Kick-off: brushless AC servomotor, 90 mm frame

Our dealers sell to builders of grinding, printing and measuring machines. These customers need a compact servomotor that turns smoothly at low speed, where ordinary motors leave marks on the work. We plan 1,200 a year. This is a premium product: cost matters less than smoothness and life, but every part must earn its place.

Ratings:
- 5.6 N m at stall, 5.12 N m at 3,000 rpm (1.6 kW), 33.6 N m peak; top speed 5,500 rpm.
- Cogging below 1% of stall torque.
- 600 N radial belt load at the middle of the shaft end, with 20,000 hours of bearing life at 3,000 rpm.

It must work with the customers' drives: 400 V AC, 6 A continuous, 35 A peak, with inputs for a resolver (7 V, 10 kHz) and thermistors. The drive limits current and overload time. Their cables have M23 plugs, six-pole for power and twelve-pole for signals. Each outlet must turn on site through at least 180 degrees.

It must fit existing machines:
- 90 mm square flange, pilot 80 j6 by 3 mm, four 6.6 mm holes on a 100 mm circle for M6 bolts with standard washers.
- Shaft end 19 k6 by 40 mm, key 6 x 6 x 30 mm, M6 centre thread.
- At most 200 mm behind the mounting face and 40 mm above the frame, connectors included but not cables.
- At most 6 kg.

It runs in air up to 40 °C on an aluminium plate of about 400 x 400 x 10 mm. The winding must stay below 155 °C. The enclosure is to be IP65, and a shaft seal must be available as an extra without changing other parts. Dealers should be able to replace bearings and resolver on the bench.

We have general machining, grinding, sheet-metal, plastics and assembly shops, and regular suppliers of castings, forgings, profiles, springs, magnets, electronics and surface treatment.

---

**What the ratings ask**

The drive sets the electrical window: at least 33.6 / 35 = 0.96 N m per ampere, and no more than 400 V at 5,500 rpm. The belt sets the front bearing. With bearing centres 18.5 and 131.5 mm behind the mounting face and the load 20 mm in front of it, the front bearing carries 600 x 151.5 / 113 = 804 N and the rear one 204 N. Peak torque runs from the magnets through core, shaft and key, and its reaction from the winding through housing and front shield to the bolts.

**Design decisions**

1. **No teeth in the stator.** A toothed stator needs less magnet, but its teeth pull at the magnets. Skewing cancels that only as far as sheets and magnets are perfect, and the limit is 0.056 N m. I use a plain ring yoke with the winding in the gap. The price is a magnetic gap of 5.3 mm from magnet to yoke, so the magnets are 8.7 mm thick.

2. **Eight poles.** With about 0.68 T in the winding (an estimate, magnets at 100 °C), the 4.45 mm yoke carries 0.68 x 34.8 / 4 / 4.45 = 1.3 T. Four poles would double that, or need a yoke about 9 mm thick, which the 90 mm frame has no room for. The yoke is 246 rings of 0.35 mm M270-35A.

3. **24 lapped coils of 17 turns.** Eight coils in series give 136 turns a phase. Over the 86 mm active length the ideal figure is 3/√2 x 2 x 136 x 0.94 x 0.68 T x 0.086 m x 0.0348 m = 1.10 N m/A. The slanted coil ends reach into the active length, so I count on 1.065. That gives 5.26 A at stall, 31.6 A at peak and 354 V at 5,500 rpm. Magnets at 20 °C are about 10% stronger, though, and raise the 354 V to 389 V. Eighteen turns would give 412 V cold, too much for the drive; fourteen would take 6.4 A.

4. **A potted cartridge for heat and insulation.** At stall the copper loses 3 x 5.26² x 1.42 ohm x 1.41 (at 125 °C) = 166 W. Filled epoxy carries it to the yoke, and a glue film of 0.05 mm carries it on to the housing. A PPSU sleeve insulates winding from yoke, a PPSU film parts the two coil layers, and a PPS-GF40 liner closes the bore. A ring-shaped FR4 board joins the coils and makes the star. The cartridge can be flash-tested before it meets the housing, but it can't be rewound.

5. **Magnets under a glass band.** Thirty-two NdFeB magnets sit on the flats of an octagonal core of 172 sheets. At 5,500 rpm they ask 0.77 kg x 0.0275 m x 576² / 2π = 1,120 N of the band, or 33 MPa on 86 x 0.4 mm. It is wound on at 100 MPa, so the magnets stay pressed down. The running gap to the liner is 0.5 mm. Eight windows lighten the core and take balancing putty.

6. **Locked rear bearing, floating front bearing.** Two locked bearings would fight the housing, which grows about 0.08 mm more than the shaft over 60 K. Locking the rear one keeps the resolver beside the fixed point. A wave spring loads the front one with about 125 N. The front is a 6204: (12,800 / 804)³ million turns make about 22,000 hours at 3,000 rpm. The rear is a 6202, set into the bore of the winding's end; behind the liner it would add 10 mm of length.

7. **One stepped shaft in C45.** At peak torque the keyway section, taken as a solid 15.5 mm, sees 46 MPa of shear. The key sees 3,540 N / (24 x 2.5 mm) = 59 MPa in the hub. The belt bends the shaft to about 30 MPa at the front bearing's shoulder. No gearing is needed: the rotor gives the torque directly.

8. **Extruded housing, cast shields.** A cast housing would need draft: even 1 degree over 149 mm takes 2.6 mm a side, where the wall is 3.5 mm. An extruded length of 6063 has none. Four troughs at the corners give the M6 washers room, with 2.3 mm of wall left to the bore and 1.8 mm at its tapered mouth. The shields have hubs and pockets, which suit gravity die casting in A356. Four M4 screws hold the front joint: at 3 kN each, friction carries 4 x 3,000 x 0.15 x 0.047 = 85 N m.

9. **Low, turning connectors.** Upright receptacles can't point the cable another way on site, which the brief asks for. Angled M23 receptacles stand 32.2 mm high, or 33.5 mm with transport caps, and each turns through 214 degrees while its neighbour points rearward.

10. **Seals and the optional lip seal.** Seven O-rings close shields, cover and connectors. Cords of 1.5 mm in 1.2 mm glands are squeezed by 20%. Screw holes in the housing are blind. A 47 mm recess round the shaft takes a 20 x 47 x 7 seal behind the shaft's shoulder.

**Leads and sensors**

- The phase leads run round one side of the rear end and the thermistor leads round the other. All leads rise through two holes with silicone grommets.
- The earth lug and the resolver's plug pass through open gates in the rear shield, so it comes off without cutting a lead.
- Three thermistors lie over the rear end turns. They are cooler than the wire, so I use the 130 °C type.
- The size 15 resolver has a flat that clocks its rotor. Three cleats let its stator be turned to zero and then locked.

**Making, at 1,200 a year**

- Housing: saw the profile, bore in one holding so that both spigot bores share an axis, mill, drill, tap, paint.
- Shields: gravity die cast with 3 degrees of draft, then turn all seats, mill, drill, paint. Joint faces stay bare for earthing.
- Yoke rings and core sheets: one stroke each of a compound die.
- Coils: enamelled wire formed to a diamond, 28,800 a year. This is the slowest work in the motor.
- Shaft: turn, mill, grind all seats between centres.
- Cover, retaining plate, stack ring, cleats: turn from bar.
- Ground sleeve and liner: saw from tube. Phase film: die-cut from strip and curl.
- Connection board: a multilayer circuit board with heavy copper inside.
- Transport caps: mould in LDPE.
- Buy bearings, magnets, resolver, connectors, seals, spring, circlips, key and screws.

**Assembly**

1. Bond the yoke rings and line them with the sleeve.
2. Lap the coils round the liner, thread in the film, and slide the winding into the yoke. Add thermistors and board, solder, pot, flash-test.
3. Lower the warm housing over the cartridge until the yoke meets its shoulder.
4. Fit and wire the connectors while the housing is open.
5. Lock the rear bearing in its shield, draw lug and plug through the gates, screw the shield on.
6. Build, band and balance the rotor; fit the front bearing and its circlip.
7. Guide the rotor in from the front and fit the rear circlip, then the spring and the front shield.
8. Fit earth lug and resolver, set the zero, close the cover, test, add key and caps.

For service the cover gives access to the resolver, whose zero must be set again. For bearings, the rotor comes out forwards.

**Check against the brief**

- Stall, rated and peak torque: to be tested; the estimated currents of 5.26 and 31.6 A lie inside the drive's limits. The power pins' 30 A is a continuous rating, which a short peak may exceed. At peak, 4.2 kW in a cold winding, or 6 kW at 125 °C, enters about 0.32 kg of copper, some 34 to 49 K a second. The thermistors are too slow for that, so the drive is to be set to 5.3 A continuous and to 0.25 s at peak: held still, one phase can take the crest current and twice the heat, so from 125 °C that adds 0.25 x 2 x 49 = 25 K and ends at 150 °C.
- 5,500 rpm: to be tested; a cold motor asks 412 x 17 / 18 = 389 of 400 V and a hot one 354 V, so little torque is left there until the magnets are warm, and how much then is to be tested too. The 17 turns cost 6% more current than 18, and 6% more copper loss. The 11 V to spare rest on the estimated 0.68 T, so a first motor's voltage must be measured, cold, before the number of turns is fixed.
- Cogging: to be tested; the round yoke gives the magnets no preferred position. Low-speed ripple under current must be measured too.
- Belt load and life: to be tested; fatigue allows about 22,000 hours at the front bearing, with only a tenth in hand, but the life of the grease in a hot motor is not yet known; it must be worked out from the bearing's temperature, and a hotter grade ordered if it falls short.
- Winding below 155 °C: to be tested; the estimated rise of 85 K gives 125 °C with the heat spread evenly. At stall one phase may carry 7.4 A and make two thirds of it; work out that phase's temperature before release. Above 155 °C the motor needs more active length.
- Interfaces: met; 90 mm flange, pilot 80 j6 x 3, four 6.6 mm holes on 100 mm, shaft end 19 k6 x 40, key 6 x 6 x 30, M6 thread. Washers reach in to 50 - 6 = 44 mm from the axis, the troughs to 43.8.
- Drive inputs and M23 plugs: met for resolver, thermistors and pole counts (6 and 12); the pin order is still to be compared with the customers' cables.
- Outlets turning 180 degrees: met; each swings outward from rearward to forward without touching the other. The last 30 degrees need the neighbour out of the way.
- 200 mm behind the face: met, 179.5 with caps, and 182 at most while a capped connector is turned.
- 40 mm above the frame: met, 33.5 with caps.
- 6 kg: met, 5.1 by adding up the pieces.
- IP65: to be tested for the joints; missed at the shaft opening without the optional lip seal, since only the front bearing's own seal closes it. Wet machines need the extra. For IP65 all round every motor needs it, at the cost of some friction and heat, and the model has only its recess; as the brief makes it an extra, the buyer must say before release whether it becomes standard.
- Shaft seal as an extra: met for room, by the recess; missed for the shaft. At 5,500 rpm the lip rubs at 5.8 m/s, which takes about 55 HRC, and the C45 isn't hardened. Every shaft needs its seal seat induction hardened.
- Bench service: met for the resolver; met for the bearings only with our guide fixture, since the magnets pull the rotor sideways. We supply it to each dealer, with the sleeve that backs the rear bearing's inner ring.
- Cost: not costed.

design.py (build123d, millimetres) builds the pieces and their assembly, and ends with product, the parts list, where each made piece names the folder of its shop programs. Its other words: bodies: what moves as one, the first standing still; joins: how the copies of a body hold; joints: a tree, each at 0 in the pose drawn; holds_by: the pair that keeps a setting, or hand, or load; flexible: thin and springy; cables: drawn only; order: each copy with the way it comes from, and how far; show: about six seconds of the product at work; stands: false if it is held, hung or bolted down; mounted: what a wall, door or bench holds; in_place: wound, tied or threaded where it sits; carries: the load of its use; yearly: how many are made in a year; spec: the ratings, loads, sizes and flows of such a product; drives: what moves each axis. Part 1 of 2:

FILE: design.py
"""Slotless brushless AC servomotor, 90 mm frame: 5.6 N m, 400 V, resolver, no brake.

Pieces on the motor's axis are built along their own z, which points rearward; their y points up.
A station (..._S) is a distance behind the flange face.
"""

import math

from build123d import *


# Frame
FRAME = 90
BODY_L = 165.5
AXIS_H = FRAME / 2
FLANGE_T, FLANGE_CORNER_D = 9, 113
REAR_T, REAR_CORNER_D = 7.5, 110
REAR_S = BODY_L - REAR_T
EDGE = 0.3  # broken edges
LEAD = 0.5  # lead-in chamfers
SPIGOT_PLAY = 0.08  # H8/f7
GLUE_GAP = 0.05

# Threads: pitch and clearance hole
PITCH = {2: 0.4, 2.5: 0.45, 3: 0.5, 4: 0.7, 6: 1}
CLEAR = {2: 2.2, 2.5: 2.7, 3: 3.4, 4: 4.5}
DRILL_POINT = 140

# Mounting face, IEC 60072: pilot 80 j6, four holes on a 100 circle
PILOT_D, PILOT_H = 80, 3
MOUNT_PCD, MOUNT_D = 100, 6.6
RING_D0, RING_D1, RING_DEPTH = 56, 72, 2.5  # cast ring groove in the pilot's face
REBATE_W, REBATE_DEPTH = 4.5, 0.5  # step along the flange's top edge
SEAL_SEAT_D, LIP_S, LIP_T, LIP_D = 47, 7.5, 2, 35  # the optional shaft seal, DIN 3760 20 x 47 x 7, sits wholly behind the shaft's shoulder

# Shield screws
TIE_M, TIE_L, TIE_PCD, TIE_ANGLE = 4, 12, 94, 32
TIE_SINK_D, TIE_SINK, TIE_THREAD = 8, 4.2, 10.5
DOWEL_D, DOWEL_L, DOWEL_IN, DOWEL_TIGHT, DOWEL_ANGLE = 3, 8, 5, 0.02, 180 - TIE_ANGLE  # each shield fits one way only
DOWEL_DRILL, DOWEL_DRILL_L, DOWEL_CLEAR, DOWEL_CLEAR_L = 2.8, 6.5, 3.2, 3.5

# Housing
HOUSING_L, HOUSING_CORNER_D = REAR_S - FLANGE_T, 111
SIDE_GROOVES, SIDE_GROOVE_W, SIDE_GROOVE_DEPTH = (-21, -15, 15, 21), 2.8, 2.4
CORNER_GROOVES, CORNER_GROOVE_W, CORNER_GROOVE_DEPTH = (-4.2, 0, 4.2), 2.6, 1.6
TROUGH_W, TROUGH_R, TROUGH_END_S, TROUGH_FILLET = 16, 43.8, 65, 3  # room for M6 mounting bolts on ISO 7089 washers
STATOR_BORE, REAR_BORE = 83, 78
MOUTH_L, MOUTH_RISE = 1.2, 0.5  # lead-in for the O-rings

# O-rings on the spigots
CORD, GLAND_W, GLAND_DEPTH = 1.5, 2, 1.2

# Stator: a cartridge that is wound, connected, potted and flash-tested on a mandrel, then bonded into the housing
ACTIVE_S, ACTIVE_L = 29, 86
ACTIVE_END_S, MIDDLE_S = ACTIVE_S + ACTIVE_L, ACTIVE_S + ACTIVE_L / 2
YOKE_D, YOKE_BORE, YOKE_T = STATOR_BORE - 2 * GLUE_GAP, 74, 0.35
YOKE_COUNT = round(ACTIVE_L / YOKE_T)
YOKE_S = ACTIVE_END_S - YOKE_COUNT * YOKE_T
FILM_T, FILM_PLAY = 0.25, 0.1
SLEEVE_D, SLEEVE_S, SLEEVE_L = YOKE_BORE - 2 * FILM_PLAY, 16, 110
POTTING_S, POTTING_END_S = 15, 131.5

# Winding: 8 poles in star, 24 lapped coils of 17 turns, so 136 turns a phase and 1.42 ohm cold. Its wires fill 63% of their room by the square.
# With the magnets at 100 C it lies in 0.68 T and gives 1.065 N m/A, and 354 V at 5500 rpm, or 389 V cold; 5.6 N m takes 5.26 A and 33.6 N m takes 31.6 A.
POLES = 8
COIL_COUNT = 3 * POLES
COIL_STEP = 360 / COIL_COUNT
WIRE_D, ENAMEL, WIRE_BEND, ROW_PITCH = 0.7, 0.03, 0.7, 0.8  # class H wire for inverters
SPAN, WIRE_STEP = 39, 1.6  # degrees; they leave 0.35 of enamel and resin, or more, between the wires of two phases
WINDING_S, STRAIGHT_L = 70.5, 69
# A coil has two nests of turns, one inside the other, in three like sets of three columns; so both its ends lie outside
TURN_SET = [(1, 0, 18.5), (0, 0, 17.5), (0, 1, 17.5), (0, 2, 19), (1, 1, 19.8), (1, 2, 20.2)]  # a turn's nest, column and rear overhang
SETS, SET_COLUMNS, TURNS = 3, 3, 17  # the last set goes without its last turn, which would take a cold motor past 400 V
FRONT_OVERHANG, SLANT = (18.3, 19.2), (1.045, 0.995)  # of each nest; the slant in degrees a mm
SLANT_RISE, SLANT_BEND = 0.25, 90  # the slanted ends follow the bore's curve
LAYER_GAP = WIRE_D + FILM_T + 2 * FILM_PLAY
FILM_R = SLEEVE_D / 2 - FILM_T - FILM_PLAY - WIRE_D / 2 - ROW_PITCH - LAYER_GAP / 2  # the phase film, between the two layers
FILM_S = WINDING_S - STRAIGHT_L / 2 - FRONT_OVERHANG[0] + 1
FILM_L = WINDING_S + STRAIGHT_L / 2 + TURN_SET[1][2] - 1 - FILM_S
TUBE_WALL, AIR_GAP = 0.4, 0.5
LINER_D = 2 * (FILM_R - LAYER_GAP / 2 - ROW_PITCH - FILM_PLAY) - WIRE_D
LINER_L = 121  # behind the potting it keeps the leads away from rotor and shield

# Connection board: the coils' 48 ends are soldered into it
BOARD_S, BOARD_T, BOARD_D, BOARD_BORE = 128, 2, 76, LINER_D + 2 * FILM_PLAY
PAD_R, PAD_ANGLE, PAD_HOLE, TAIL_OUT = 35.5, COIL_STEP / 4, 0.9, 0.6
LEAD_HOLE = 1.3  # each phase lead is soldered through a hole of its own, between the two ends of its first coil
LEAD_WAY_D = 2.6  # where a phase lead leaves the potting
NOTCH_W, NOTCH_R, NOTCH_ANGLE = 2.2, 36.6, 255  # the thermistors' leads pass between the last coil and the first
TAIL_S = BOARD_S + BOARD_T + TAIL_OUT
PHASE_ENDS, STAR_ENDS = [(0, 1), (1, -1), (2, 1)], [(21, 1), (22, -1), (23, 1)]  # U, W, V: the coil, and its start (-1) or finish (1)
LINKS = [((k, end), (k + 3, end)) for k in range(COIL_COUNT - 3) for end in [1 if k % 2 else -1]]

# Thermistors: one over each phase's end turns, outside the ground sleeve; they lie cooler than the wire, so they switch below its 155 C
PTC_W, PTC_T, PTC_L, PTC_S, PTC_OFFSET, PTC_COILS = 3, 1.4, 4, 116, -6.5, (-1, 0, 1)
PTC_R = SLEEVE_D / 2 + PTC_T / 2

# Rotor
BAND_D = LINER_D - 2 * TUBE_WALL - 2 * AIR_GAP
MAGNET_R, MAGNET_W, MAGNET_ROWS = BAND_D / 2 - TUBE_WALL, 18, 4
MAGNET_L = ACTIVE_L / MAGNET_ROWS
CORE_AF, CORE_T, CORE_PLAY = 46, 0.5, 0.04
CORE_COUNT = round(ACTIVE_L / CORE_T)
NIB_H = 1  # ridges that place the magnets
WINDOW, WINDOW_FILLET = [(13.3, 0), (15.7, -4), (19.2, -3.1), (19.2, 3.1), (15.7, 4)], 1.5  # lightening holes
# The windows' two ends are the balancing planes. G2.5 allows 9 g mm; core and magnets bring up to 20 to each plane, and three windows take out 26.
PUTTY_L, PUTTY_ANGLES = 6, (135, 270)  # how much and where differs from rotor to rotor
SLOT_W, SLOT_DEPTH, PUNCH_PLAY, PUNCH_R = 5, 1.4, 0.1, 0.25  # keyway for the laminations' tabs
STACK_RING_D, STACK_RING_BORE, STACK_RING_L, STACK_RING_TIGHT = 27, 22, 5, 0.04  # H7 on a ground seat
CORE_SEAT_D = STACK_RING_BORE + STACK_RING_TIGHT

# Bearings: bore, outside, width, inner ring's outside
FRONT_BEARING, REAR_BEARING = (20, 47, 14, 28.6), (15, 35, 11, 21.4)  # 6204 and 6202, clearance C3, greased and sealed on both sides
FRONT_BEARING_S, REAR_BEARING_S = LIP_S + LIP_T + 2, 126
SEAT_FIT = 0.01  # k5 on the shaft, H6 in the shields
# Circlips, DIN 471: groove diameter, groove width, thickness, width at the back, width at the lugs
FRONT_CLIP, REAR_CLIP = (19, 1.3, 1.2, 2.6, 4), (14.3, 1.1, 1, 2.2, 3.6)
SPRING_D0, SPRING_D1, SPRING_T, SPRING_WAVES, SPRING_SQUEEZE = 40, 46.4, 0.5, 4, 0.3

# Shaft end, DIN 748 19 k6 x 40; key DIN 6885 A 6 x 6 x 30; centre thread DIN 332 M6
SHAFT_D, SHAFT_L = 19, 40
KEY_W, KEY_L, KEY_DEPTH, KEY_S = 6, 30, 3.5, -22
KEYWAY_W = KEY_W - 0.03  # P9
CENTRE_M, CENTRE_THREAD, CENTRE_SINK_D = 6, 16, 8
COLLAR_D, NECK_D = 27, 19.2
TAIL_M, TAIL_PITCH, SHAFT_END_S = 10, 1, 162.5
RELIEF_D, RELIEF_W, TAIL_CENTRE_D = 8.4, 2, 4
UNDERCUT_W, UNDERCUT = 1, 0.2  # at shoulders that a part must sit against

# Resolver, size 15
RESOLVER_S, RESOLVER_L = 140, 16
RESOLVER_D, RESOLVER_RIM, RESOLVER_BODY_D = 37, 4, 34
RESOLVER_ROTOR_D, RESOLVER_BORE, RESOLVER_GAP = 20, 12, 0.3
RESOLVER_FLAT, RESOLVER_FLAT_S = 5.2, 143  # a flat in line with the keyways clocks its rotor to the magnets
SOCKET_W, SOCKET_H, SOCKET_L, SOCKET_S, SOCKET_WALL = 10, 4.2, 4.5, 147.5, 0.6  # on the stator's side, for a plug of six poles
PLUG_L, PLUG_PLAY, PLUG_POLES, SIGNAL_PITCH = 6, 0.1, 6, 1.25
SOCKET_R = (RESOLVER_BODY_D + SOCKET_H) / 2
RESOLVER_SEAT_D = RESOLVER_D + 0.04
RESOLVER_END_S = RESOLVER_S + RESOLVER_L
CLEAT_D, CLEAT_T, CLEAT_PCD, CLEAT_ANGLE = 9, 3, 43.4, 90
HOLLOW_R, HOLLOW_W, HOLLOW_L, HOLLOW_DEPTH = CLEAT_PCD / 2 - 1, 8, 4, 0.5  # in the shield under each cleat
SMALL_M, SMALL_L, CLEAT_THREAD = 3, 8, 7  # screws of cleats and cover

# Shields, as cast
DRAFT = 3
CAST_FILLET = 1.5
FRONT_SPIGOT_L, FRONT_HUB_D, FRONT_HUB_S, POCKET_D, POCKET_S = 5.5, 56, FRONT_BEARING_S + FRONT_BEARING[2], 73, 8
REAR_SPIGOT_L, REAR_HUB_D, WEB_S, CUP_D, CUP_BORE = 6.5, 54, 138, 67, 60
FLOOR_S = RESOLVER_S + RESOLVER_RIM
REAR_LIP_D = 30
GATE_W, GATE_R, GATE_END_S, GATE_ANGLES = 12, 28, 149.5, (60, 120)  # open ways into the cup, which pass the earth lug and the resolver's plug
EARTH_M, EARTH_L, EARTH_R, EARTH_THREAD = 4, 8, 23.5, 8.5
LUG_T, LUG_D, LUG_REACH, LUG_H = 0.8, 8, 6.5, 7
LOCK_WASHER = (9, 4.3, 0.5)  # DIN 137 M4: outside, bore, thickness
PRY_D, PRY_R, PRY_ANGLE, PRY_DEPTH = 8, 43, 60, 4  # two notches to lever the cover out

# Retaining plate: its rim is piloted on the bearing and stands 0.3 clear of the hub, so that its screws squeeze the outer ring
PLATE_T, PLATE_GAP, PLATE_PCD, PLATE_ANGLE, PLATE_SCREW_L = 4, 0.3, 46, 30, 20
PLATE_RIM, PLATE_PILOT_D = 1.5, REAR_BEARING[1] + 0.1
PLATE_SINK_D, PLATE_SINK = 6, 2.5

# Rear cover
COVER_D, COVER_T, COVER_WALL, COVER_SPIGOT_L, COVER_DISH_D = 80, 3, 2, 5, 53
COVER_PCD, COVER_THREAD, COVER_SINK_D, COVER_PLAY = 70, 6, 6.7, 0.4
COVER_S = BODY_L - COVER_T

PLUG_X, PLUG_S, PLUG_HOLE_D = 16, 135.5, 16
BASE_W, BASE_T, BASE_HOLES, BASE_M, BASE_SCREW_L = 26, 2, 19.8, 2.5, 5
BASE_THREAD, BASE_DRILL = 4.8, 5.5  # four pitches past the screws' tips; blind and flat-bottomed, since they lie outside the O-ring
COLUMN_D, COLUMN_H, SWIVEL_D, PASSAGE_D = 25, 10, 18, 11
BARREL_H, CROWN_BLEND = 19, 0.5
BARREL = [(4.8, 13), (7.6, 10.2), (12.5, 3.6), (12.5, -3.6), (8, -9.8), (4, -12.2)]  # half of the faceted section
SEAM_Y, SPLIT_Y, RIB_L, COLLAR_Y, MOUTH_Y = 2.2, 6.5, 5, 22.5, 36
RIB, RIB_R = [(9.2, 7.4), (11.4, 2.5), (11.4, -4)], 2.6  # the rib down each side of the shell
COLLAR_RING_D, COLLAR_RING_L, NECK_RING_D, MOUTH_D = 26.4, 1.5, 21, 19.5
HOOD_D, SHELL_M, SHELL_SCREW_L, SHELL_SCREW_Y = 20, 2, 4, 4
NOZZLE_D, NOZZLE_BORE, NOZZLE_Y, NOZZLE_PLAY = 15.6, 12.6, 12.5, 0.1  # the elbow's spigot, on which the shell seals
SHELL_RING_D, SHELL_CORD, SHELL_RING_Y = 14, 1, 10.5
# The crimps lie 4 deep in chambers of the insert. A live pin has 3.2 of air and 5 of creepage, or more, to the shell and to other pins.
THREAD_D, INSERT_D, INSERT_Y, INSERT_L, INSERT_PROUD = 23, 17, 13.5, 14, 2.5
PIN_Y, CRIMP_L, CRIMP_WALL, PIN_L, EARTH_FIRST = INSERT_Y + 4, 7, 0.5, 16.5, 1.5  # the earth pin makes first and breaks last
POWER_PIN_D, SIGNAL_PIN_D, POWER_PIN_R, PIN_COLLAR_H = 2, 1, 5.2, 1
EARTH_PIN, *POWER_PINS = [(POWER_PIN_R * math.cos(a), POWER_PIN_R * math.sin(a)) for a in (math.radians(270 + 60 * k) for k in range(6))]
SIGNAL_PINS = [(r * math.cos(a), r * math.sin(a)) for r, n in ((5.6, 9), (2.2, 3)) for a in (math.radians(90 + 360 * k / n) for k in range(n))]
BOW_L, BOW_W, BOW_T, BOW_SQUEEZE = 6, 1.6, 0.2, 0.1  # a spring that earths the shell
BASE_RING_D, BASE_CORD = 21, 1
GROMMET_L, GROMMET_BORE, GROMMET_TIGHT = 3.5, 10.5, 0.3

# Transport caps
CAP_WALL, CAP_TIGHT, CAP_PLAY, CAP_DRAFT = 1, 0.22, 0.2, 0.6
CAP_FLANGE_D, CAP_GRIP_L = 31, 2.8
PIP_D, DIMPLE_D, DIMPLE_DEPTH = 1.4, 3.6, 0.3  # the gate's mark on the shaft cap's tip
PLUG_CAP_L, PLUG_CAP_NECK, PLUG_CAP_D = 21.5, 8, 29


def slope(angle):
    return math.tan(math.radians(angle))


def polar(r, angle, z=0.0):
    return Vector(r * math.cos(math.radians(angle)), r * math.sin(math.radians(angle)), z)


def half_section(points, rounds=()):
    """A section to revolve about z, from (diameter, z) corners; rounds: (index of a corner, radius)."""
    with BuildSketch() as section:
        Polygon(*[(d / 2, z) for d, z in points], align=None)
        for index, radius in rounds:
            fillet(section.vertices().sort_by_distance((points[index][0] / 2, points[index][1], 0))[0], radius)
    return Plane.XZ * section.sketch


def frame_outline(corner_d):
    """The square frame with its corners cut to a circle."""
    with BuildSketch() as outline:
        Rectangle(FRAME, FRAME)
        Circle(corner_d / 2, mode=Mode.INTERSECT)
    return outline.sketch


def drill_depth(m, thread):
    return thread + 3 * PITCH[m]


def tapped_hole(m, thread):
    """A blind tapped hole that runs from z = 0 to -z."""
    core, depth = m - PITCH[m], drill_depth(m, thread)
    with BuildPart() as hole:
        revolve(half_section([(0, 0), (m, 0), (m, -thread), (core, -thread), (core, -depth), (0, -depth - core / 2 / slope(DRILL_POINT / 2))]), Axis.Z)
    return hole.part


def drilled_hole(d, depth):
    """A blind hole that runs from z = 0 to -z, and ends in the drill's point."""
    with BuildPart() as hole:
        revolve(half_section([(0, 0), (d, 0), (d, -depth), (0, -depth - d / 2 / slope(DRILL_POINT / 2))]), Axis.Z)
    return hole.part


def gland(d, z):
    """Corners of an O-ring's groove round a spigot that fits the bore d, toward +z."""
    spigot, root = d - SPIGOT_PLAY, d - 2 * GLAND_DEPTH
    return [(spigot, z - GLAND_W / 2), (root, z - GLAND_W / 2), (root, z + GLAND_W / 2), (spigot, z + GLAND_W / 2)]


# ---------------------------------------------------------------- frame

HOUSING_BORE = [
    (STATOR_BORE + 2 * MOUTH_RISE, 0), (STATOR_BORE, MOUTH_L), (STATOR_BORE, ACTIVE_END_S - FLANGE_T),
    (REAR_BORE, ACTIVE_END_S - FLANGE_T), (REAR_BORE, HOUSING_L - MOUTH_L), (REAR_BORE + 2 * MOUTH_RISE, HOUSING_L)]
BASE_SCREWS = [(x + u * BASE_HOLES / 2, PLUG_S + v * BASE_HOLES / 2) for x in (-PLUG_X, PLUG_X) for u in (-1, 1) for v in (-1, 1)]


def housing_profile():
    """The outside of the extruded section."""
    with BuildSketch() as profile:
        add(frame_outline(HOUSING_CORNER_D))
        with Locations(*[(side * FRAME / 2, y) for side in (-1, 1) for y in SIDE_GROOVES]):
            SlotOverall(2 * SIDE_GROOVE_DEPTH, SIDE_GROOVE_W, mode=Mode.SUBTRACT)
        with PolarLocations(HOUSING_CORNER_D / 2, 4, 45):
            with Locations(*[(0, y) for y in CORNER_GROOVES]):
                SlotOverall(2 * CORNER_GROOVE_DEPTH, CORNER_GROOVE_W, mode=Mode.SUBTRACT)
    return profile.sketch


def make_housing():
    with BuildPart() as trough:
        with BuildSketch():
            with Locations((TROUGH_R + TROUGH_W, 0)):
                SlotOverall(2 * TROUGH_W, TROUGH_W)
        extrude(amount=TROUGH_END_S - FLANGE_T)
        fillet(trough.edges().group_by(Axis.Z)[-1], TROUGH_FILLET)
    with BuildPart() as housing:
        extrude(housing_profile(), amount=HOUSING_L)
        revolve(half_section([(0, 0), *HOUSING_BORE, (0, HOUSING_L)]), Axis.Z, mode=Mode.SUBTRACT)
        with Locations((0, 0, ACTIVE_END_S - FLANGE_T - UNDERCUT_W / 2)):
            Cylinder(STATOR_BORE / 2 + UNDERCUT, UNDERCUT_W, mode=Mode.SUBTRACT)
        with PolarLocations(0, 4, 45):
            add(trough.part, mode=Mode.SUBTRACT)
        with PolarLocations(TIE_PCD / 2, 4, TIE_ANGLE):
            add(tapped_hole(TIE_M, TIE_THREAD), rotation=(180, 0, 0), mode=Mode.SUBTRACT)
            with Locations((0, 0, HOUSING_L)):
                add(tapped_hole(TIE_M, TIE_THREAD), mode=Mode.SUBTRACT)
        with Locations(*[Location(polar(TIE_PCD / 2, DOWEL_ANGLE, z), (turn, 0, 0)) for z, turn in ((0, 180), (HOUSING_L, 0))]):
            add(drilled_hole(DOWEL_DRILL, DOWEL_DRILL_L), mode=Mode.SUBTRACT)
            CounterSinkHole((DOWEL_D - DOWEL_TIGHT) / 2, DOWEL_D / 2 + EDGE, DOWEL_IN, 90)
        # Under the connectors: ways for the leads, and blind screw holes
        for x in (-PLUG_X, PLUG_X):
            with Locations(Location((x, FRAME / 2, PLUG_S - FLANGE_T), (-90, 0, 0))):
                Cylinder(PLUG_HOLE_D / 2, FRAME / 2, mode=Mode.SUBTRACT)
        for x, s in BASE_SCREWS:
            with Locations(Location((x, FRAME / 2, s - FLANGE_T), (-90, 0, 0))):
                Hole(BASE_M / 2, BASE_THREAD)
                Hole((BASE_M - PITCH[BASE_M]) / 2, BASE_DRILL)
    return housing.part


FRONT_SEAT_D = FRONT_BEARING[1] + SEAT_FIT
FRONT_SPIGOT_D, FRONT_SPIGOT_S = STATOR_BORE - SPIGOT_PLAY, FLANGE_T + FRONT_SPIGOT_L
FRONT_GLAND_S = FLANGE_T + FRONT_SPIGOT_L / 2
FRONT_PILOT = [(PILOT_D - 2 * EDGE, -PILOT_H), (PILOT_D, EDGE - PILOT_H), (PILOT_D, 0)]
FRONT_SPIGOT = [(FRONT_SPIGOT_D, FLANGE_T), *gland(STATOR_BORE, FRONT_GLAND_S), (FRONT_SPIGOT_D, FRONT_SPIGOT_S - LEAD), (FRONT_SPIGOT_D - 2 * LEAD, FRONT_SPIGOT_S)]
FRONT_SEAT = [(FRONT_SEAT_D + 2 * LEAD, FRONT_HUB_S), (FRONT_SEAT_D, FRONT_HUB_S - LEAD), (FRONT_SEAT_D, LIP_S + LIP_T), (LIP_D, LIP_S + LIP_T)]
SEAL_SEAT = [(SEAL_SEAT_D + 2 * EDGE, -PILOT_H), (SEAL_SEAT_D, EDGE - PILOT_H), (SEAL_SEAT_D, LIP_S), (LIP_D, LIP_S)]


def front_hollows(stock=0.0):
    """The ring groove in the pilot and the pocket round the hub, as cast; stock runs them on past the machined faces."""
    lean = 2 * slope(DRAFT)
    floor, rise = RING_DEPTH - PILOT_H, FRONT_HUB_S - POCKET_S
    groove = [(RING_D0 - lean * stock, -PILOT_H - stock), (RING_D0 + lean * RING_DEPTH, floor), (RING_D1 - lean * RING_DEPTH, floor), (RING_D1 + lean * stock, -PILOT_H - stock)]
    pocket = [(FRONT_HUB_D - lean * stock, FRONT_HUB_S + stock), (FRONT_HUB_D + lean * rise, POCKET_S), (POCKET_D, POCKET_S), (POCKET_D + lean * (rise + stock), FRONT_HUB_S + stock)]
    return [half_section(groove, [(1, LEAD), (2, LEAD)]), half_section(pocket, [(1, CAST_FILLET), (2, CAST_FILLET)])]


def make_front_shield():
    with BuildPart() as shield:
        extrude(frame_outline(FLANGE_CORNER_D), amount=FLANGE_T)
        chamfer(shield.edges().group_by(Axis.Z)[0], EDGE)
        revolve(half_section([(0, -PILOT_H), *FRONT_PILOT, *FRONT_SPIGOT, (POCKET_D, FRONT_SPIGOT_S), (POCKET_D, FRONT_HUB_S), (0, FRONT_HUB_S)]), Axis.Z)
        revolve(half_section([(0, FRONT_HUB_S), *FRONT_SEAT, *SEAL_SEAT[::-1], (0, -PILOT_H)]), Axis.Z, mode=Mode.SUBTRACT)
        for hollow in front_hollows():
            revolve(hollow, Axis.Z, mode=Mode.SUBTRACT)
        with Locations((0, FRAME / 2, FLANGE_T)):
            Box(FRAME, 2 * REBATE_DEPTH, 2 * REBATE_W, mode=Mode.SUBTRACT)
        with Locations(Rot(180, 0, 0)):
            with PolarLocations(MOUNT_PCD / 2, 4, 45):
                Hole(MOUNT_D / 2)
            with PolarLocations(TIE_PCD / 2, 4, -TIE_ANGLE):
                CounterBoreHole(CLEAR[TIE_M] / 2, TIE_SINK_D / 2, TIE_SINK)
        with Locations(polar(TIE_PCD / 2, DOWEL_ANGLE, FLANGE_T)):
            add(drilled_hole(DOWEL_CLEAR, DOWEL_CLEAR_L), mode=Mode.SUBTRACT)
    return shield.part


# The rear shield's z counts from its seating face
REAR_SEAT_D, REAR_SPIGOT_D = REAR_BEARING[1] + SEAT_FIT, REAR_BORE - SPIGOT_PLAY
HUB_Z, WEB_Z, FLOOR_Z = REAR_BEARING_S + PLATE_RIM + PLATE_GAP - REAR_S, WEB_S - REAR_S, FLOOR_S - REAR_S
REAR_GLAND_Z = -REAR_SPIGOT_L / 2
REAR_SPIGOT = [(REAR_SPIGOT_D - 2 * LEAD, -REAR_SPIGOT_L), (REAR_SPIGOT_D, LEAD - REAR_SPIGOT_L), *gland(REAR_BORE, REAR_GLAND_Z), (REAR_SPIGOT_D, 0)]
REAR_SEAT = [
    (REAR_SEAT_D + 2 * LEAD, HUB_Z), (REAR_SEAT_D, HUB_Z + LEAD),
    (REAR_SEAT_D, REAR_BEARING_S + REAR_BEARING[2] - REAR_S), (REAR_LIP_D, REAR_BEARING_S + REAR_BEARING[2] - REAR_S)]
REAR_CUP = [
    (COVER_D + COVER_PLAY, REAR_T), (COVER_D + COVER_PLAY, REAR_T - COVER_T), (CUP_BORE + 2 * MOUTH_RISE, REAR_T - COVER_T),
    (CUP_BORE, REAR_T - COVER_T - MOUTH_L), (CUP_BORE, FLOOR_Z), (RESOLVER_SEAT_D + 2 * EDGE, FLOOR_Z),
    (RESOLVER_SEAT_D, FLOOR_Z - EDGE), (RESOLVER_SEAT_D, RESOLVER_S - REAR_S), (REAR_LIP_D, RESOLVER_S - REAR_S)]


def rear_body(stock=0.0):
    """The outside of hub and cup, as cast."""
    lean = 2 * slope(DRAFT)
    return half_section([
        (0, HUB_Z - stock), (REAR_HUB_D - lean * stock, HUB_Z - stock), (REAR_HUB_D + lean * (WEB_Z - HUB_Z), WEB_Z), (CUP_D, WEB_Z),
        (CUP_D - lean * (WEB_Z + REAR_SPIGOT_L), -REAR_SPIGOT_L), (REAR_BORE - 4, -REAR_SPIGOT_L), (REAR_BORE - 4, 0), (0, 0)],
        [(k, CAST_FILLET) for k in (2, 3, 4)])


def make_rear_shield():
    with BuildPart() as shield:
        extrude(frame_outline(REAR_CORNER_D), amount=REAR_T)
        chamfer(shield.edges().group_by(Axis.Z)[-1], EDGE)
        revolve(half_section([(0, -REAR_SPIGOT_L), *REAR_SPIGOT, (0, 0)]), Axis.Z)
        revolve(rear_body(), Axis.Z)
        revolve(half_section([(0, HUB_Z), *REAR_SEAT, *REAR_CUP[::-1], (0, REAR_T)]), Axis.Z, mode=Mode.SUBTRACT)
        with Locations((0, 0, REAR_T)):
            with PolarLocations(TIE_PCD / 2, 4, TIE_ANGLE):
                CounterBoreHole(CLEAR[TIE_M] / 2, TIE_SINK_D / 2, TIE_SINK)
            with PolarLocations(PRY_R, 2, PRY_ANGLE):
                Hole(PRY_D / 2, PRY_DEPTH)
        with Locations((0, 0, REAR_T - COVER_T)):
            with PolarLocations(COVER_PCD / 2, 4, 45):
                add(tapped_hole(SMALL_M, COVER_THREAD), mode=Mode.SUBTRACT)
        with Locations((0, 0, FLOOR_Z)):
            with PolarLocations(PLATE_PCD / 2, 3, PLATE_ANGLE):
                Hole(CLEAR[SMALL_M] / 2)
                Hole(PLATE_SINK_D / 2, PLATE_SINK)
            with PolarLocations(CLEAT_PCD / 2, 3, CLEAT_ANGLE):
                add(tapped_hole(SMALL_M, CLEAT_THREAD), mode=Mode.SUBTRACT)
            with Locations((EARTH_R, 0)):
                add(tapped_hole(EARTH_M, EARTH_THREAD), mode=Mode.SUBTRACT)
        with Locations(Location(polar(TIE_PCD / 2, DOWEL_ANGLE), (180, 0, 0))):
            add(drilled_hole(DOWEL_CLEAR, DOWEL_CLEAR_L), mode=Mode.SUBTRACT)
        with BuildSketch(Plane.XY.offset(HUB_Z)):
            for angle in GATE_ANGLES:
                with Locations(polar(GATE_R + GATE_W / 2, angle)):
                    SlotCenterToCenter(GATE_W, GATE_W, rotation=angle)
        extrude(amount=GATE_END_S - REAR_S - HUB_Z, mode=Mode.SUBTRACT)
        with BuildSketch(Plane.XY.offset(FLOOR_Z)):
            with PolarLocations(HOLLOW_R, 3, CLEAT_ANGLE):
                SlotCenterToCenter(HOLLOW_L, HOLLOW_W, rotation=90)
        extrude(amount=-HOLLOW_DEPTH, mode=Mode.SUBTRACT)
    return shield.part


COVER_SPIGOT_D, COVER_GLAND_Z = CUP_BORE - SPIGOT_PLAY, -COVER_SPIGOT_L / 2
COVER_OUTSIDE = [
    (COVER_SPIGOT_D - 2 * LEAD, -COVER_SPIGOT_L), (COVER_SPIGOT_D, LEAD - COVER_SPIGOT_L), *gland(CUP_BORE, COVER_GLAND_Z), (COVER_SPIGOT_D, 0),
    (COVER_D - 2 * LEAD, 0), (COVER_D, LEAD), (COVER_D, COVER_T - EDGE), (COVER_D - 2 * EDGE, COVER_T)]


def make_rear_cover():
    with BuildPart() as cover:
        dish = COVER_T - COVER_WALL
        revolve(half_section([(0, dish), (COVER_DISH_D, dish), (COVER_DISH_D, -COVER_SPIGOT_L), *COVER_OUTSIDE, (0, COVER_T)]), Axis.Z)
        with Locations((0, 0, COVER_T)):
            with PolarLocations(COVER_PCD / 2, 4, 45):
                CounterSinkHole(CLEAR[SMALL_M] / 2, COVER_SINK_D / 2, counter_sink_angle=90)
    return cover.part


PLATE_BORE = [(PLATE_PILOT_D + 2 * EDGE, PLATE_T + PLATE_RIM), (PLATE_PILOT_D, PLATE_T + PLATE_RIM - EDGE), (PLATE_PILOT_D, PLATE_T), (REAR_LIP_D, PLATE_T), (REAR_LIP_D, 0)]


def make_retaining_plate():
    with BuildPart() as plate:
        revolve(half_section([*PLATE_BORE, (REAR_HUB_D, 0), (REAR_HUB_D, PLATE_T + PLATE_RIM)]), Axis.Z)
        with PolarLocations(PLATE_PCD / 2, 3, PLATE_ANGLE):
            Hole(SMALL_M / 2)
    return plate.part


def make_resolver_cleat():
    """It bridges the hollow from the shield to the resolver's rim, so it clamps whichever of the two stands higher."""
    return tube(CLEAT_D, (CLEAT_D - CLEAR[SMALL_M]) / 2, CLEAT_T)


# ---------------------------------------------------------------- stator

def tube(d, wall, length):
    with BuildPart() as ring:
        with BuildSketch():
            Circle(d / 2)
            Circle(d / 2 - wall, mode=Mode.SUBTRACT)
        extrude(amount=length)
    return ring.part


def make_yoke_lamination():
    return tube(YOKE_D, (YOKE_D - YOKE_BORE) / 2, YOKE_T)


def make_ground_sleeve():
    return tube(SLEEVE_D, FILM_T, SLEEVE_L)


def make_phase_film():
    return tube(2 * FILM_R + FILM_T, FILM_T, FILM_L)


def make_bore_liner():
    return tube(LINER_D, TUBE_WALL, LINER_L)


def coil_side(nest, column, layer, rear):
    """Half a turn in the outer layer (1) or the inner (-1), from its rear nose to its front nose: corners with their bend radii."""
    r = FILM_R + layer * (LAYER_GAP / 2 + nest * ROW_PITCH)
    angle = (column - (SETS * SET_COLUMNS - 1) / 2) * WIRE_STEP - layer * SPAN / 2
    rear_end, front_end = [
        [(polar(r + rise, angle + layer * SLANT[nest] * share * overhang, way * (STRAIGHT_L / 2 + share * overhang)), bend)
         for share, rise, bend in ((0, 0, WIRE_BEND), (0.5, SLANT_RISE, SLANT_BEND), (1, 0, WIRE_BEND))]
        for way, overhang in ((1, rear), (-1, FRONT_OVERHANG[nest]))]
    return rear_end[::-1] + front_end


def coil_path():
    """A diamond coil, from pad to pad: each turn runs forward in the outer layer and back in the inner."""
    turns = [(nest, column + SET_COLUMNS * k, rear) for k in range(SETS) for nest, column, rear in TURN_SET][:TURNS]
    path = []
    for k, (nest, column, rear) in enumerate(turns):
        path += coil_side(nest, column, 1, turns[k - 1][2]) + coil_side(nest, column, -1, rear)[::-1]
    start, finish = [[(polar(PAD_R, end * PAD_ANGLE, s - WINDING_S), WIRE_BEND) for s in (BOARD_S - LEAD, TAIL_S)] for end in (-1, 1)]
    return start[::-1] + path + finish


def coil_angle(k):
    return NOTCH_ANGLE + (k + 0.5) * COIL_STEP


def pad_angle(k, end):
    return coil_angle(k) + end * PAD_ANGLE


def make_coil():
    corners, radii = zip(*coil_path())
    with BuildPart() as coil:
        with BuildLine() as path:
            FilletPolyline(*corners, radius=radii[1:-1])
        with BuildSketch(Plane(corners[0])):
            Circle(WIRE_D / 2)
        sweep(path=path.wire())
    return coil.part


def board_outline():
    with BuildSketch() as outline:
        Circle(BOARD_D / 2)
        Circle(BOARD_BORE / 2, mode=Mode.SUBTRACT)
        with PolarLocations(NOTCH_R + NOTCH_W, 1, NOTCH_ANGLE):
            RectangleRounded(2 * NOTCH_W, NOTCH_W, LEAD, mode=Mode.SUBTRACT)
    return outline.sketch


def make_connection_board():
    with BuildPart() as board:
        extrude(board_outline(), amount=BOARD_T)
        with PolarLocations(PAD_R, 2 * COIL_COUNT, pad_angle(0, -1)):
            Hole(PAD_HOLE / 2)
        with Locations(*[polar(PAD_R, coil_angle(k)) for k, end in PHASE_ENDS]):
            Hole(LEAD_HOLE / 2)
    return board.part


def ptc_angle(k):
    return coil_angle(k) + PTC_OFFSET


def make_thermistor():
    with BuildPart() as sensor:
        with BuildSketch():
            with Locations((SLEEVE_D / 2, 0)):
                RectangleRounded(2 * PTC_T, PTC_W, PTC_T / 2)
            Circle(SLEEVE_D / 2, mode=Mode.SUBTRACT)
        extrude(amount=PTC_L)
    return sensor.part


# The resin also fills the room between the wires from end to end, and round the thermistors and their leads

def make_front_potting():
    with BuildPart() as potting:
        revolve(half_section([
            (LINER_D, POTTING_S), (YOKE_D - 2 * LEAD, POTTING_S), (YOKE_D, POTTING_S + LEAD), (YOKE_D, YOKE_S),
            (SLEEVE_D, YOKE_S), (SLEEVE_D, SLEEVE_S), (LINER_D, SLEEVE_S)]), Axis.Z)
    return potting.part


def make_rear_potting():
    outside, board_end, sensors = REAR_BORE - 2 * GLUE_GAP, BOARD_S + BOARD_T, SLEEVE_D + 2 * PTC_T
    with BuildPart() as potting:
        revolve(half_section([
            (SLEEVE_D, ACTIVE_END_S), (outside, ACTIVE_END_S), (outside, POTTING_END_S - LEAD), (outside - 2 * LEAD, POTTING_END_S), (LINER_D, POTTING_END_S),
            (LINER_D, board_end), (BOARD_D, board_end), (BOARD_D, BOARD_S), (SLEEVE_D, BOARD_S)]), Axis.Z)
        pocket = half_section([(LINER_D, PTC_S), (sensors, PTC_S), (sensors, BOARD_S), (LINER_D, BOARD_S)])
        revolve(pocket.rotate(Axis.Z, ptc_angle(PTC_COILS[0]) - PAD_ANGLE), Axis.Z, (len(PTC_COILS) - 1) * COIL_STEP + 2 * PAD_ANGLE, mode=Mode.SUBTRACT)
        with Locations((0, 0, board_end)):
            with PolarLocations(PAD_R, 2 * COIL_COUNT, pad_angle(0, -1)):
                Cylinder(PAD_HOLE / 2, 2 * TAIL_OUT, mode=Mode.SUBTRACT)
            with Locations(*[polar(PAD_R, coil_angle(k)) for k, end in PHASE_ENDS]):
                Cylinder(LEAD_WAY_D / 2, 2 * BOARD_T, mode=Mode.SUBTRACT)
            with PolarLocations(PTC_R, 1, NOTCH_ANGLE):
                Box(PTC_T, NOTCH_W, 2 * BOARD_T, mode=Mode.SUBTRACT)
    return potting.part


# ---------------------------------------------------------------- rotor

FRONT_JOURNAL_D, REAR_JOURNAL_D = FRONT_BEARING[0] + SEAT_FIT, REAR_BEARING[0] + SEAT_FIT
FRONT_SHOULDER_S, STACK_END_S = FRONT_BEARING_S + FRONT_BEARING[2], ACTIVE_END_S + STACK_RING_L
TAIL_SEAT_D, THREAD_S = RESOLVER_BORE - 0.02, RESOLVER_END_S - RELIEF_W
# Steps from the front: diameter, station of the step's rear end
SHAFT_STEPS = [
    (SHAFT_D + SEAT_FIT, 0), (FRONT_JOURNAL_D, FRONT_SHOULDER_S), (COLLAR_D, ACTIVE_S), (CORE_SEAT_D, STACK_END_S),
    (NECK_D, REAR_BEARING_S), (REAR_JOURNAL_D, RESOLVER_S), (TAIL_SEAT_D, THREAD_S), (TAIL_M, SHAFT_END_S)]
# Grooves: root diameter, front station, width
SHAFT_GROOVES = [
    (FRONT_CLIP[0], FRONT_BEARING_S - FRONT_CLIP[1], FRONT_CLIP[1]), (REAR_CLIP[0], REAR_BEARING_S + REAR_BEARING[2], REAR_CLIP[1]), (RELIEF_D, THREAD_S, RELIEF_W),
    (SHAFT_D - 2 * UNDERCUT, -UNDERCUT_W, UNDERCUT_W), (FRONT_BEARING[0] - 2 * UNDERCUT, FRONT_SHOULDER_S - UNDERCUT_W, UNDERCUT_W),
    *[(d - 2 * UNDERCUT, s, UNDERCUT_W) for d, s in ((CORE_SEAT_D, ACTIVE_S), (REAR_BEARING[0], REAR_BEARING_S), (RESOLVER_BORE, RESOLVER_S))]]


def shaft_outline():
    """Corners of the stepped shaft, each step with a chamfer at its free edge."""
    steps, corners, start = SHAFT_STEPS, [], -SHAFT_L
    for k, (d, end) in enumerate(steps):
        before, after = steps[k - 1][0] if k else 0, steps[k + 1][0] if k + 1 < len(steps) else 0
        front, rear = (EDGE if before else 1), (EDGE if after else TAIL_PITCH * 0.7)
        corners += [(d - 2 * front, start), (d, start + front)] if before < d else [(d, start)]
        corners += [(d, end - rear), (d - 2 * rear, end)] if after < d else [(d, end)]
        start = end
    return corners


def make_shaft():
    with BuildPart() as shaft:
        revolve(half_section([(0, -SHAFT_L), *shaft_outline(), (0, SHAFT_END_S)]), Axis.Z)
        for d, s, width in SHAFT_GROOVES:
            revolve(half_section([(d, s), (COLLAR_D, s), (COLLAR_D, s + width), (d, s + width)]), Axis.Z, mode=Mode.SUBTRACT)
        with Locations(Location((0, 0, -SHAFT_L), (180, 0, 0))):
            add(tapped_hole(CENTRE_M, CENTRE_THREAD), mode=Mode.SUBTRACT)
        for d, s, inward in ((CENTRE_SINK_D, -SHAFT_L, 1), (TAIL_CENTRE_D, SHAFT_END_S, -1)):
            revolve(half_section([(0, s), (d, s), (0, s + inward * d / 2 / slope(30))]), Axis.Z, mode=Mode.SUBTRACT)
        with BuildSketch(Plane.ZX.offset(SHAFT_D / 2 - KEY_DEPTH)):
            with Locations((KEY_S, 0)):
                SlotOverall(KEY_L, KEYWAY_W)
        extrude(amount=KEY_W, mode=Mode.SUBTRACT)
        with BuildSketch(Plane.ZX.offset(CORE_SEAT_D / 2 - SLOT_DEPTH)):
            with Locations(((ACTIVE_S + STACK_END_S) / 2, 0)):
                SlotCenterToCenter(STACK_END_S - ACTIVE_S, SLOT_W)
        extrude(amount=KEY_W, mode=Mode.SUBTRACT)
        with Locations((0, RESOLVER_FLAT, RESOLVER_FLAT_S)):
            Box(RESOLVER_BORE, RESOLVER_BORE, RESOLVER_L, align=(Align.CENTER, Align.MIN, Align.MIN), mode=Mode.SUBTRACT)
    return shaft.part


def core_outline():
    """An octagon with a ridge at each corner between the magnets."""
    flat, half = CORE_AF / 2, MAGNET_W / 2 + PUNCH_PLAY
    side = [(flat + NIB_H, -half), (flat, -half), (flat, half), (flat + NIB_H, half)]
    return [Vector(point).rotate(Axis.Z, 360 * k / POLES) for k in range(POLES) for point in side]


def core_bore():
    """The bore with the tab that stands in the shaft's keyway."""
    with BuildSketch() as bore:
        Circle((CORE_SEAT_D + CORE_PLAY) / 2)
        with Locations((0, CORE_SEAT_D / 2)):
            RectangleRounded(SLOT_W - PUNCH_PLAY, 2 * (SLOT_DEPTH - PUNCH_PLAY), PUNCH_R, mode=Mode.SUBTRACT)
    return bore.sketch


def core_window():
    with BuildSketch() as window:
        Polygon(*WINDOW, align=None)
        fillet(window.vertices(), WINDOW_FILLET)
    return window.sketch


def make_rotor_lamination():
    window = core_window()
    with BuildPart() as lamination:
        with BuildSketch() as sheet:
            Polygon(*core_outline(), align=None)
            fillet(sheet.vertices(), PUNCH_R)
            add(core_bore(), mode=Mode.SUBTRACT)
            with PolarLocations(0, POLES):
                add(window, mode=Mode.SUBTRACT)
        extrude(amount=CORE_T)
    return lamination.part


def make_balancing_putty():
    with BuildPart() as putty:
        extrude(core_window(), amount=PUTTY_L)
    return putty.part


def make_stack_ring():
    with BuildPart() as ring:
        add(tube(STACK_RING_D, (STACK_RING_D - STACK_RING_BORE) / 2, STACK_RING_L))
        chamfer(ring.edges().group_by(Axis.Z)[0], LEAD)
    return ring.part


def make_magnet():
    with BuildPart() as magnet:
        with BuildSketch():
            with Locations((CORE_AF / 2, 0)):
                Rectangle(MAGNET_R, MAGNET_W, align=(Align.MIN, Align.CENTER))
            Circle(MAGNET_R, mode=Mode.INTERSECT)
        extrude(amount=MAGNET_L)
    return magnet.part


def make_rotor_band():
    return tube(BAND_D, TUBE_WALL, ACTIVE_L)


# ---------------------------------------------------------------- transport caps

SHAFT_CAP_BORE = SHAFT_D + SEAT_FIT - CAP_TIGHT


def key_ridge(grow):
    """The room over the key, or the ridge round it; it widens toward the cap's mouth."""
    top, half, end = SHAFT_D / 2 - KEY_DEPTH + KEY_W + CAP_PLAY + grow, KEY_W / 2 + CAP_PLAY + grow, KEY_S - KEY_L / 2 - CAP_PLAY - grow
    rise = -end * slope(CAP_DRAFT)
    with BuildPart() as ridge:
        with BuildSketch():
            Rectangle(2 * (half + rise), top + rise, align=(Align.CENTER, Align.MIN))
        with BuildSketch(Plane.XY.offset(end)):
            Rectangle(2 * half, top, align=(Align.CENTER, Align.MIN))
        loft()
        fillet(ridge.edges().group_by(Axis.Z)[0].filter_by(Axis.Y), half - EDGE)
        fillet([edge for edge in ridge.edges() if edge.bounding_box().min.Y > top - CAP_PLAY and edge.center().Z < -1], 0.8 if grow else EDGE)
    return ridge.part


def shaft_cap_outside():
    tip_d, tip = SHAFT_CAP_BORE + 2 * CAP_WALL, -SHAFT_L - CAP_WALL
    root_d = tip_d + 2 * slope(CAP_DRAFT) * SHAFT_L
    with BuildPart() as outside:
        revolve(half_section(
            [(0, tip), (tip_d, tip), (root_d, -CAP_WALL), (CAP_FLANGE_D, -CAP_WALL), (CAP_FLANGE_D, 0), (0, 0)], [(1, LEAD + CAP_WALL), (2, LEAD), (3, LEAD)]), Axis.Z)
        revolve(half_section([(PIP_D, tip), (PIP_D + DIMPLE_DEPTH, tip + DIMPLE_DEPTH), (DIMPLE_D, tip)]), Axis.Z, mode=Mode.SUBTRACT)
        add(key_ridge(CAP_WALL))
    return outside.part


def shaft_cap_room():
    """It slides on freely, and a ring near the tip grips. The mouth is at z = 0."""
    taper = SHAFT_L - CAP_GRIP_L
    with BuildPart() as room:
        revolve(half_section(
            [(0, -SHAFT_L), (SHAFT_CAP_BORE, -SHAFT_L), (SHAFT_CAP_BORE, -taper), (SHAFT_CAP_BORE + 2 * slope(CAP_DRAFT) * taper, 0), (0, 0)], [(1, LEAD)]), Axis.Z)
        add(key_ridge(0))
    return room.part


def make_shaft_cap():
    with BuildPart() as cap:
        add(shaft_cap_outside())
        add(shaft_cap_room(), mode=Mode.SUBTRACT)
    return cap.part


# The connector cap: a sleeve that the crests of the M23 thread bite into, a floor, and a flared skirt to pull it by
PLUG_CAP_BORE, PLUG_CAP_DEPTH = THREAD_D - CAP_TIGHT, MOUTH_Y - COLLAR_Y
PLUG_CAP_SOCKET = [(PLUG_CAP_BORE + 0.5, 0), (PLUG_CAP_BORE, PLUG_CAP_DEPTH - CAP_GRIP_L), (PLUG_CAP_BORE, PLUG_CAP_DEPTH), (0, PLUG_CAP_DEPTH)]
PLUG_CAP_DISH = [(0, PLUG_CAP_DEPTH + 1.2), (PLUG_CAP_D - 3.6, PLUG_CAP_DEPTH + 1.2), (PLUG_CAP_D - 2.4, PLUG_CAP_L)]


def make_connector_cap():
    neck = PLUG_CAP_BORE + 2.2
    with BuildPart() as cap:
        outside = [(PLUG_CAP_D, PLUG_CAP_L), (PLUG_CAP_D - 0.2, PLUG_CAP_L - 4), (neck + 0.2, PLUG_CAP_NECK), (neck - 0.1, 0)]
        revolve(half_section([*PLUG_CAP_SOCKET, *PLUG_CAP_DISH, *outside], [(2, LEAD), (5, LEAD), (8, 15), (9, 15)]), Axis.Z)
    return cap.part


# ---------------------------------------------------------------- bought parts

def screw(m, length, head, key, socket):
    """head: the (diameter, z) corners of the head from the shank up; key: across the socket's flats; socket: its depth."""
    top, tip = head[-1][1], 0.12 * m
    with BuildPart() as part:
        revolve(half_section([(0, -length), (m - 2 * tip, -length), (m, tip - length), *head, (0, top)]), Axis.Z)
        with BuildSketch(Plane.XY.offset(top)):
            RegularPolygon(key / 2, 6, major_radius=False)
        extrude(amount=-socket, mode=Mode.SUBTRACT)
    return part.part


def cap_screw(m, length):
    d, key = {3: (5.5, 2.5), 4: (7, 3)}[m]
    return screw(m, length, [(m, 0), (d, 0), (d, 0.9 * m), (0.9 * d, m)], key, 0.55 * m)


def make_shield_screw():
    return cap_screw(TIE_M, TIE_L)


def make_plate_screw():
    return cap_screw(SMALL_M, PLATE_SCREW_L)


def make_cleat_screw():
    return cap_screw(SMALL_M, SMALL_L)


def make_earth_screw():
    return cap_screw(EARTH_M, EARTH_L)


def make_cover_screw():
    return screw(SMALL_M, SMALL_L, [(SMALL_M, (SMALL_M - COVER_SINK_D) / 2), (COVER_SINK_D, 0)], 2, 1.3)


def make_base_screw():
    return screw(BASE_M, BASE_SCREW_L, [(BASE_M, 0), (4.7, 0), (4.7, 0.25), (4.2, 0.7), (3.3, 1.1), (2.1, 1.35)], 1.5, 0.9)


def make_shell_screw():
    return screw(SHELL_M, SHELL_SCREW_L, [(SHELL_M, 0), (4, 0), (4, 0.8), (3.4, 1.3), (2.2, 1.6)], 1.3, 0.9)


def make_dowel():
    with BuildPart() as dowel:
        Cylinder(DOWEL_D / 2, DOWEL_L, align=(Align.CENTER, Align.CENTER, Align.MIN))
        chamfer(dowel.edges().filter_by(GeomType.CIRCLE), EDGE)
    return dowel.part


def make_resolver_nut():
    with BuildPart() as nut:
        with BuildSketch():
            RegularPolygon(8, 6, major_radius=False)
            Circle(TAIL_M / 2, mode=Mode.SUBTRACT)
        extrude(amount=5)
    return nut.part


def make_key():
    with BuildPart() as key:
        with BuildSketch(Plane.ZX):
            SlotOverall(KEY_L, KEY_W)
        extrude(amount=KEY_W)
    return key.part


def ball_track(bore, outside, width, play):
    with BuildPart() as track:
        with Locations((0, 0, width / 2)):
            Torus((bore + outside) / 4, 0.3 * (outside - bore) / 2 + play)
    return track.part


def inner_ring(bore, outside, width, land):
    with BuildPart() as ring:
        add(tube(land, (land - bore) / 2, width))
        add(ball_track(bore, outside, width, 0.03), mode=Mode.SUBTRACT)
    return ring.part


def outer_ring(bore, outside, width, land):
    with BuildPart() as ring:
        add(tube(outside, (outside - land) / 2 - EDGE, width))
        chamfer(ring.edges().filter_by(GeomType.CIRCLE).group_by(SortBy.RADIUS)[-1], EDGE)
        add(ball_track(bore, outside, width, 0))
    return ring.part


def make_front_inner_ring():
    return inner_ring(*FRONT_BEARING)


def make_front_outer_ring():
    return outer_ring(*FRONT_BEARING)


def make_rear_inner_ring():
    return inner_ring(*REAR_BEARING)

def make_rear_outer_ring():
    return outer_ring(*REAR_BEARING)


def circlip(groove, groove_w, thickness, back, lug):
    with BuildPart() as clip:
        with BuildSketch():
            with Locations((-back / 4, 0)):
                Circle(groove / 2 + 0.75 * back)
            eyes = [(groove / 2 + lug / 2 - 0.3, side * (lug / 2 + 0.5)) for side in (-1, 1)]
            with Locations(*eyes):
                Circle(lug / 2)
                Circle(lug / 4, mode=Mode.SUBTRACT)
            Circle(groove / 2, mode=Mode.SUBTRACT)
            Rectangle(groove, 1.2, align=(Align.MIN, Align.CENTER), mode=Mode.SUBTRACT)
        extrude(amount=thickness)
    return clip.part


def make_front_circlip():
    return circlip(*FRONT_CLIP)


def make_rear_circlip():
    return circlip(*REAR_CLIP)


def make_wave_spring():
    """As fitted, a little into the shield's lip and the bearing's outer ring; free, it is 3 high, and it gives 125 N a mm."""
    wave = FRONT_BEARING_S - LIP_S - LIP_T - SPRING_T + SPRING_SQUEEZE
    with BuildPart() as spring:
        rims = [
            Edge.make_spline([polar(d / 2, a, wave * math.sin(math.radians(SPRING_WAVES * a / 2)) ** 2 - SPRING_SQUEEZE / 2) for a in range(0, 360, 9)], periodic=True, parameters=list(range(41)))
            for d in (SPRING_D0, SPRING_D1)]
        add(Solid.extrude(Face.make_surface_from_curves(*rims), (0, 0, SPRING_T)))
    return spring.part


def o_ring(bore, cord):
    with BuildPart() as ring:
        Torus((bore + cord) / 2, cord / 2)
    return ring.part


def make_front_o_ring():
    return o_ring(STATOR_BORE - 2 * CORD, CORD)


def make_rear_o_ring():
    return o_ring(REAR_BORE - 2 * CORD, CORD)


def make_cover_o_ring():
    return o_ring(CUP_BORE - 2 * CORD, CORD)


def make_base_o_ring():
    return o_ring(BASE_RING_D, BASE_CORD)


def make_shell_o_ring():
    return o_ring(SHELL_RING_D, SHELL_CORD)


def make_lead_grommet():
    """It keeps a connector's leads off the housing's edge, and lets them slide as the connector turns."""
    outside = PLUG_HOLE_D + GROMMET_TIGHT
    with BuildPart() as grommet:
        revolve(half_section([(GROMMET_BORE, 0), (outside, 0), (outside, -GROMMET_L), (GROMMET_BORE, -GROMMET_L)], [(k, LEAD) for k in range(4)]), Axis.Z)
    return grommet.part


def plug_section(play):
    """The resolver's plug across, or its socket's room; a cut corner keys it."""
    with BuildSketch() as section:
        with Locations((SOCKET_R, 0)):
            Rectangle(SOCKET_H - 2 * SOCKET_WALL - play, SOCKET_W - 2 * SOCKET_WALL - play)
        chamfer(section.vertices().group_by(Axis.X)[-1].sort_by(Axis.Y)[-1], 1)
    return section.sketch


def make_resolver_stator():
    bore, socket = RESOLVER_ROTOR_D + 2 * RESOLVER_GAP, SOCKET_S - RESOLVER_S
    with BuildPart() as stator:
        revolve(half_section([
            (bore + 4, 0), (RESOLVER_D - 2 * EDGE, 0), (RESOLVER_D, EDGE), (RESOLVER_D, RESOLVER_RIM), (RESOLVER_BODY_D, RESOLVER_RIM), (RESOLVER_BODY_D, RESOLVER_L),
            (bore + 3, RESOLVER_L), (bore + 3, RESOLVER_L - 2), (bore, RESOLVER_L - 2), (bore, 2), (bore + 4, 2)], [(5, 1)]), Axis.Z)
        with Locations((SOCKET_R + SOCKET_H / 2, 0, socket)):
            Box(SOCKET_H + 2, SOCKET_W, SOCKET_L, align=(Align.MAX, Align.CENTER, Align.MIN))
        extrude(Plane.XY.offset(socket + SOCKET_WALL) * plug_section(0), amount=SOCKET_L, mode=Mode.SUBTRACT)
    return stator.part


def make_resolver_plug():
    with BuildPart() as plug:
        extrude(plug_section(PLUG_PLAY), amount=PLUG_L)
        chamfer(plug.edges().group_by(Axis.Z)[0], EDGE)
    return plug.part


def make_resolver_rotor():
    hub = RESOLVER_BORE + 4
    with BuildPart() as rotor:
        revolve(half_section([
            (RESOLVER_BORE, 0), (hub, 0), (hub, 2), (RESOLVER_ROTOR_D, 2), (RESOLVER_ROTOR_D, RESOLVER_L - 2), (hub, RESOLVER_L - 2), (hub, RESOLVER_L), (RESOLVER_BORE, RESOLVER_L)]), Axis.Z)
        with Locations((0, RESOLVER_FLAT + GLUE_GAP, RESOLVER_L)):
            Box(RESOLVER_BORE / 2, 1, RESOLVER_END_S - RESOLVER_FLAT_S - 1, align=(Align.CENTER, Align.MIN, Align.MAX))
    return rotor.part


def make_lock_washer():
    outside, bore, thickness = LOCK_WASHER
    return tube(outside, (outside - bore) / 2, thickness)


def make_earth_lug():
    with BuildPart() as lug:
        with BuildSketch():
            Circle(LUG_D / 2)
            Rectangle(3.4, LUG_REACH, align=(Align.CENTER, Align.MIN))
            Circle(4.3 / 2, mode=Mode.SUBTRACT)
        extrude(amount=LUG_T)
        with Locations((0, LUG_REACH)):
            Cylinder(1.7, LUG_H, align=(Align.CENTER, Align.CENTER, Align.MIN))
    return lug.part


# The receptacles stand on z = 0, swivel about z, and point along +y. The swivel's ring seal and friction sleeve lie inside the unit

def make_connector_flange():
    with BuildPart() as flange:
        with BuildSketch():
            RectangleRounded(BASE_W, BASE_W, (BASE_W - BASE_HOLES) / 2)
        extrude(amount=BASE_T)
        fillet(flange.edges().group_by(Axis.Z)[-1], EDGE)
        Cylinder(COLUMN_D / 2, COLUMN_H, align=(Align.CENTER, Align.CENTER, Align.MIN))
        with Locations((0, 0, BASE_T)):
            with GridLocations(BASE_HOLES, BASE_HOLES, 2, 2):
                Cylinder(2.7, COLUMN_H, align=(Align.CENTER, Align.CENTER, Align.MIN), mode=Mode.SUBTRACT)
                Hole(CLEAR[BASE_M] / 2)
        revolve(half_section([(0, 0), (SWIVEL_D + 1.6, 0), (SWIVEL_D + 1.6, 1.5), (SWIVEL_D, 1.5), (SWIVEL_D, COLUMN_H), (0, COLUMN_H)]), Axis.Z, mode=Mode.SUBTRACT)
        add(tube(BASE_RING_D + 2.7 * BASE_CORD, 1.4 * BASE_CORD, 0.8 * BASE_CORD), mode=Mode.SUBTRACT)
    return flange.part


def across_barrel(y):
    """The plane across the barrel at y, with its origin on the barrel's axis; its normal points to -y."""
    return Plane((0, y, BARREL_H), x_dir=(1, 0, 0), z_dir=(0, -1, 0))


def barrel_section(y, corners=BARREL):
    with BuildSketch() as section:
        Polygon(*corners[::-1], *[(-x, z) for x, z in corners], align=None)
    return across_barrel(y) * section.sketch
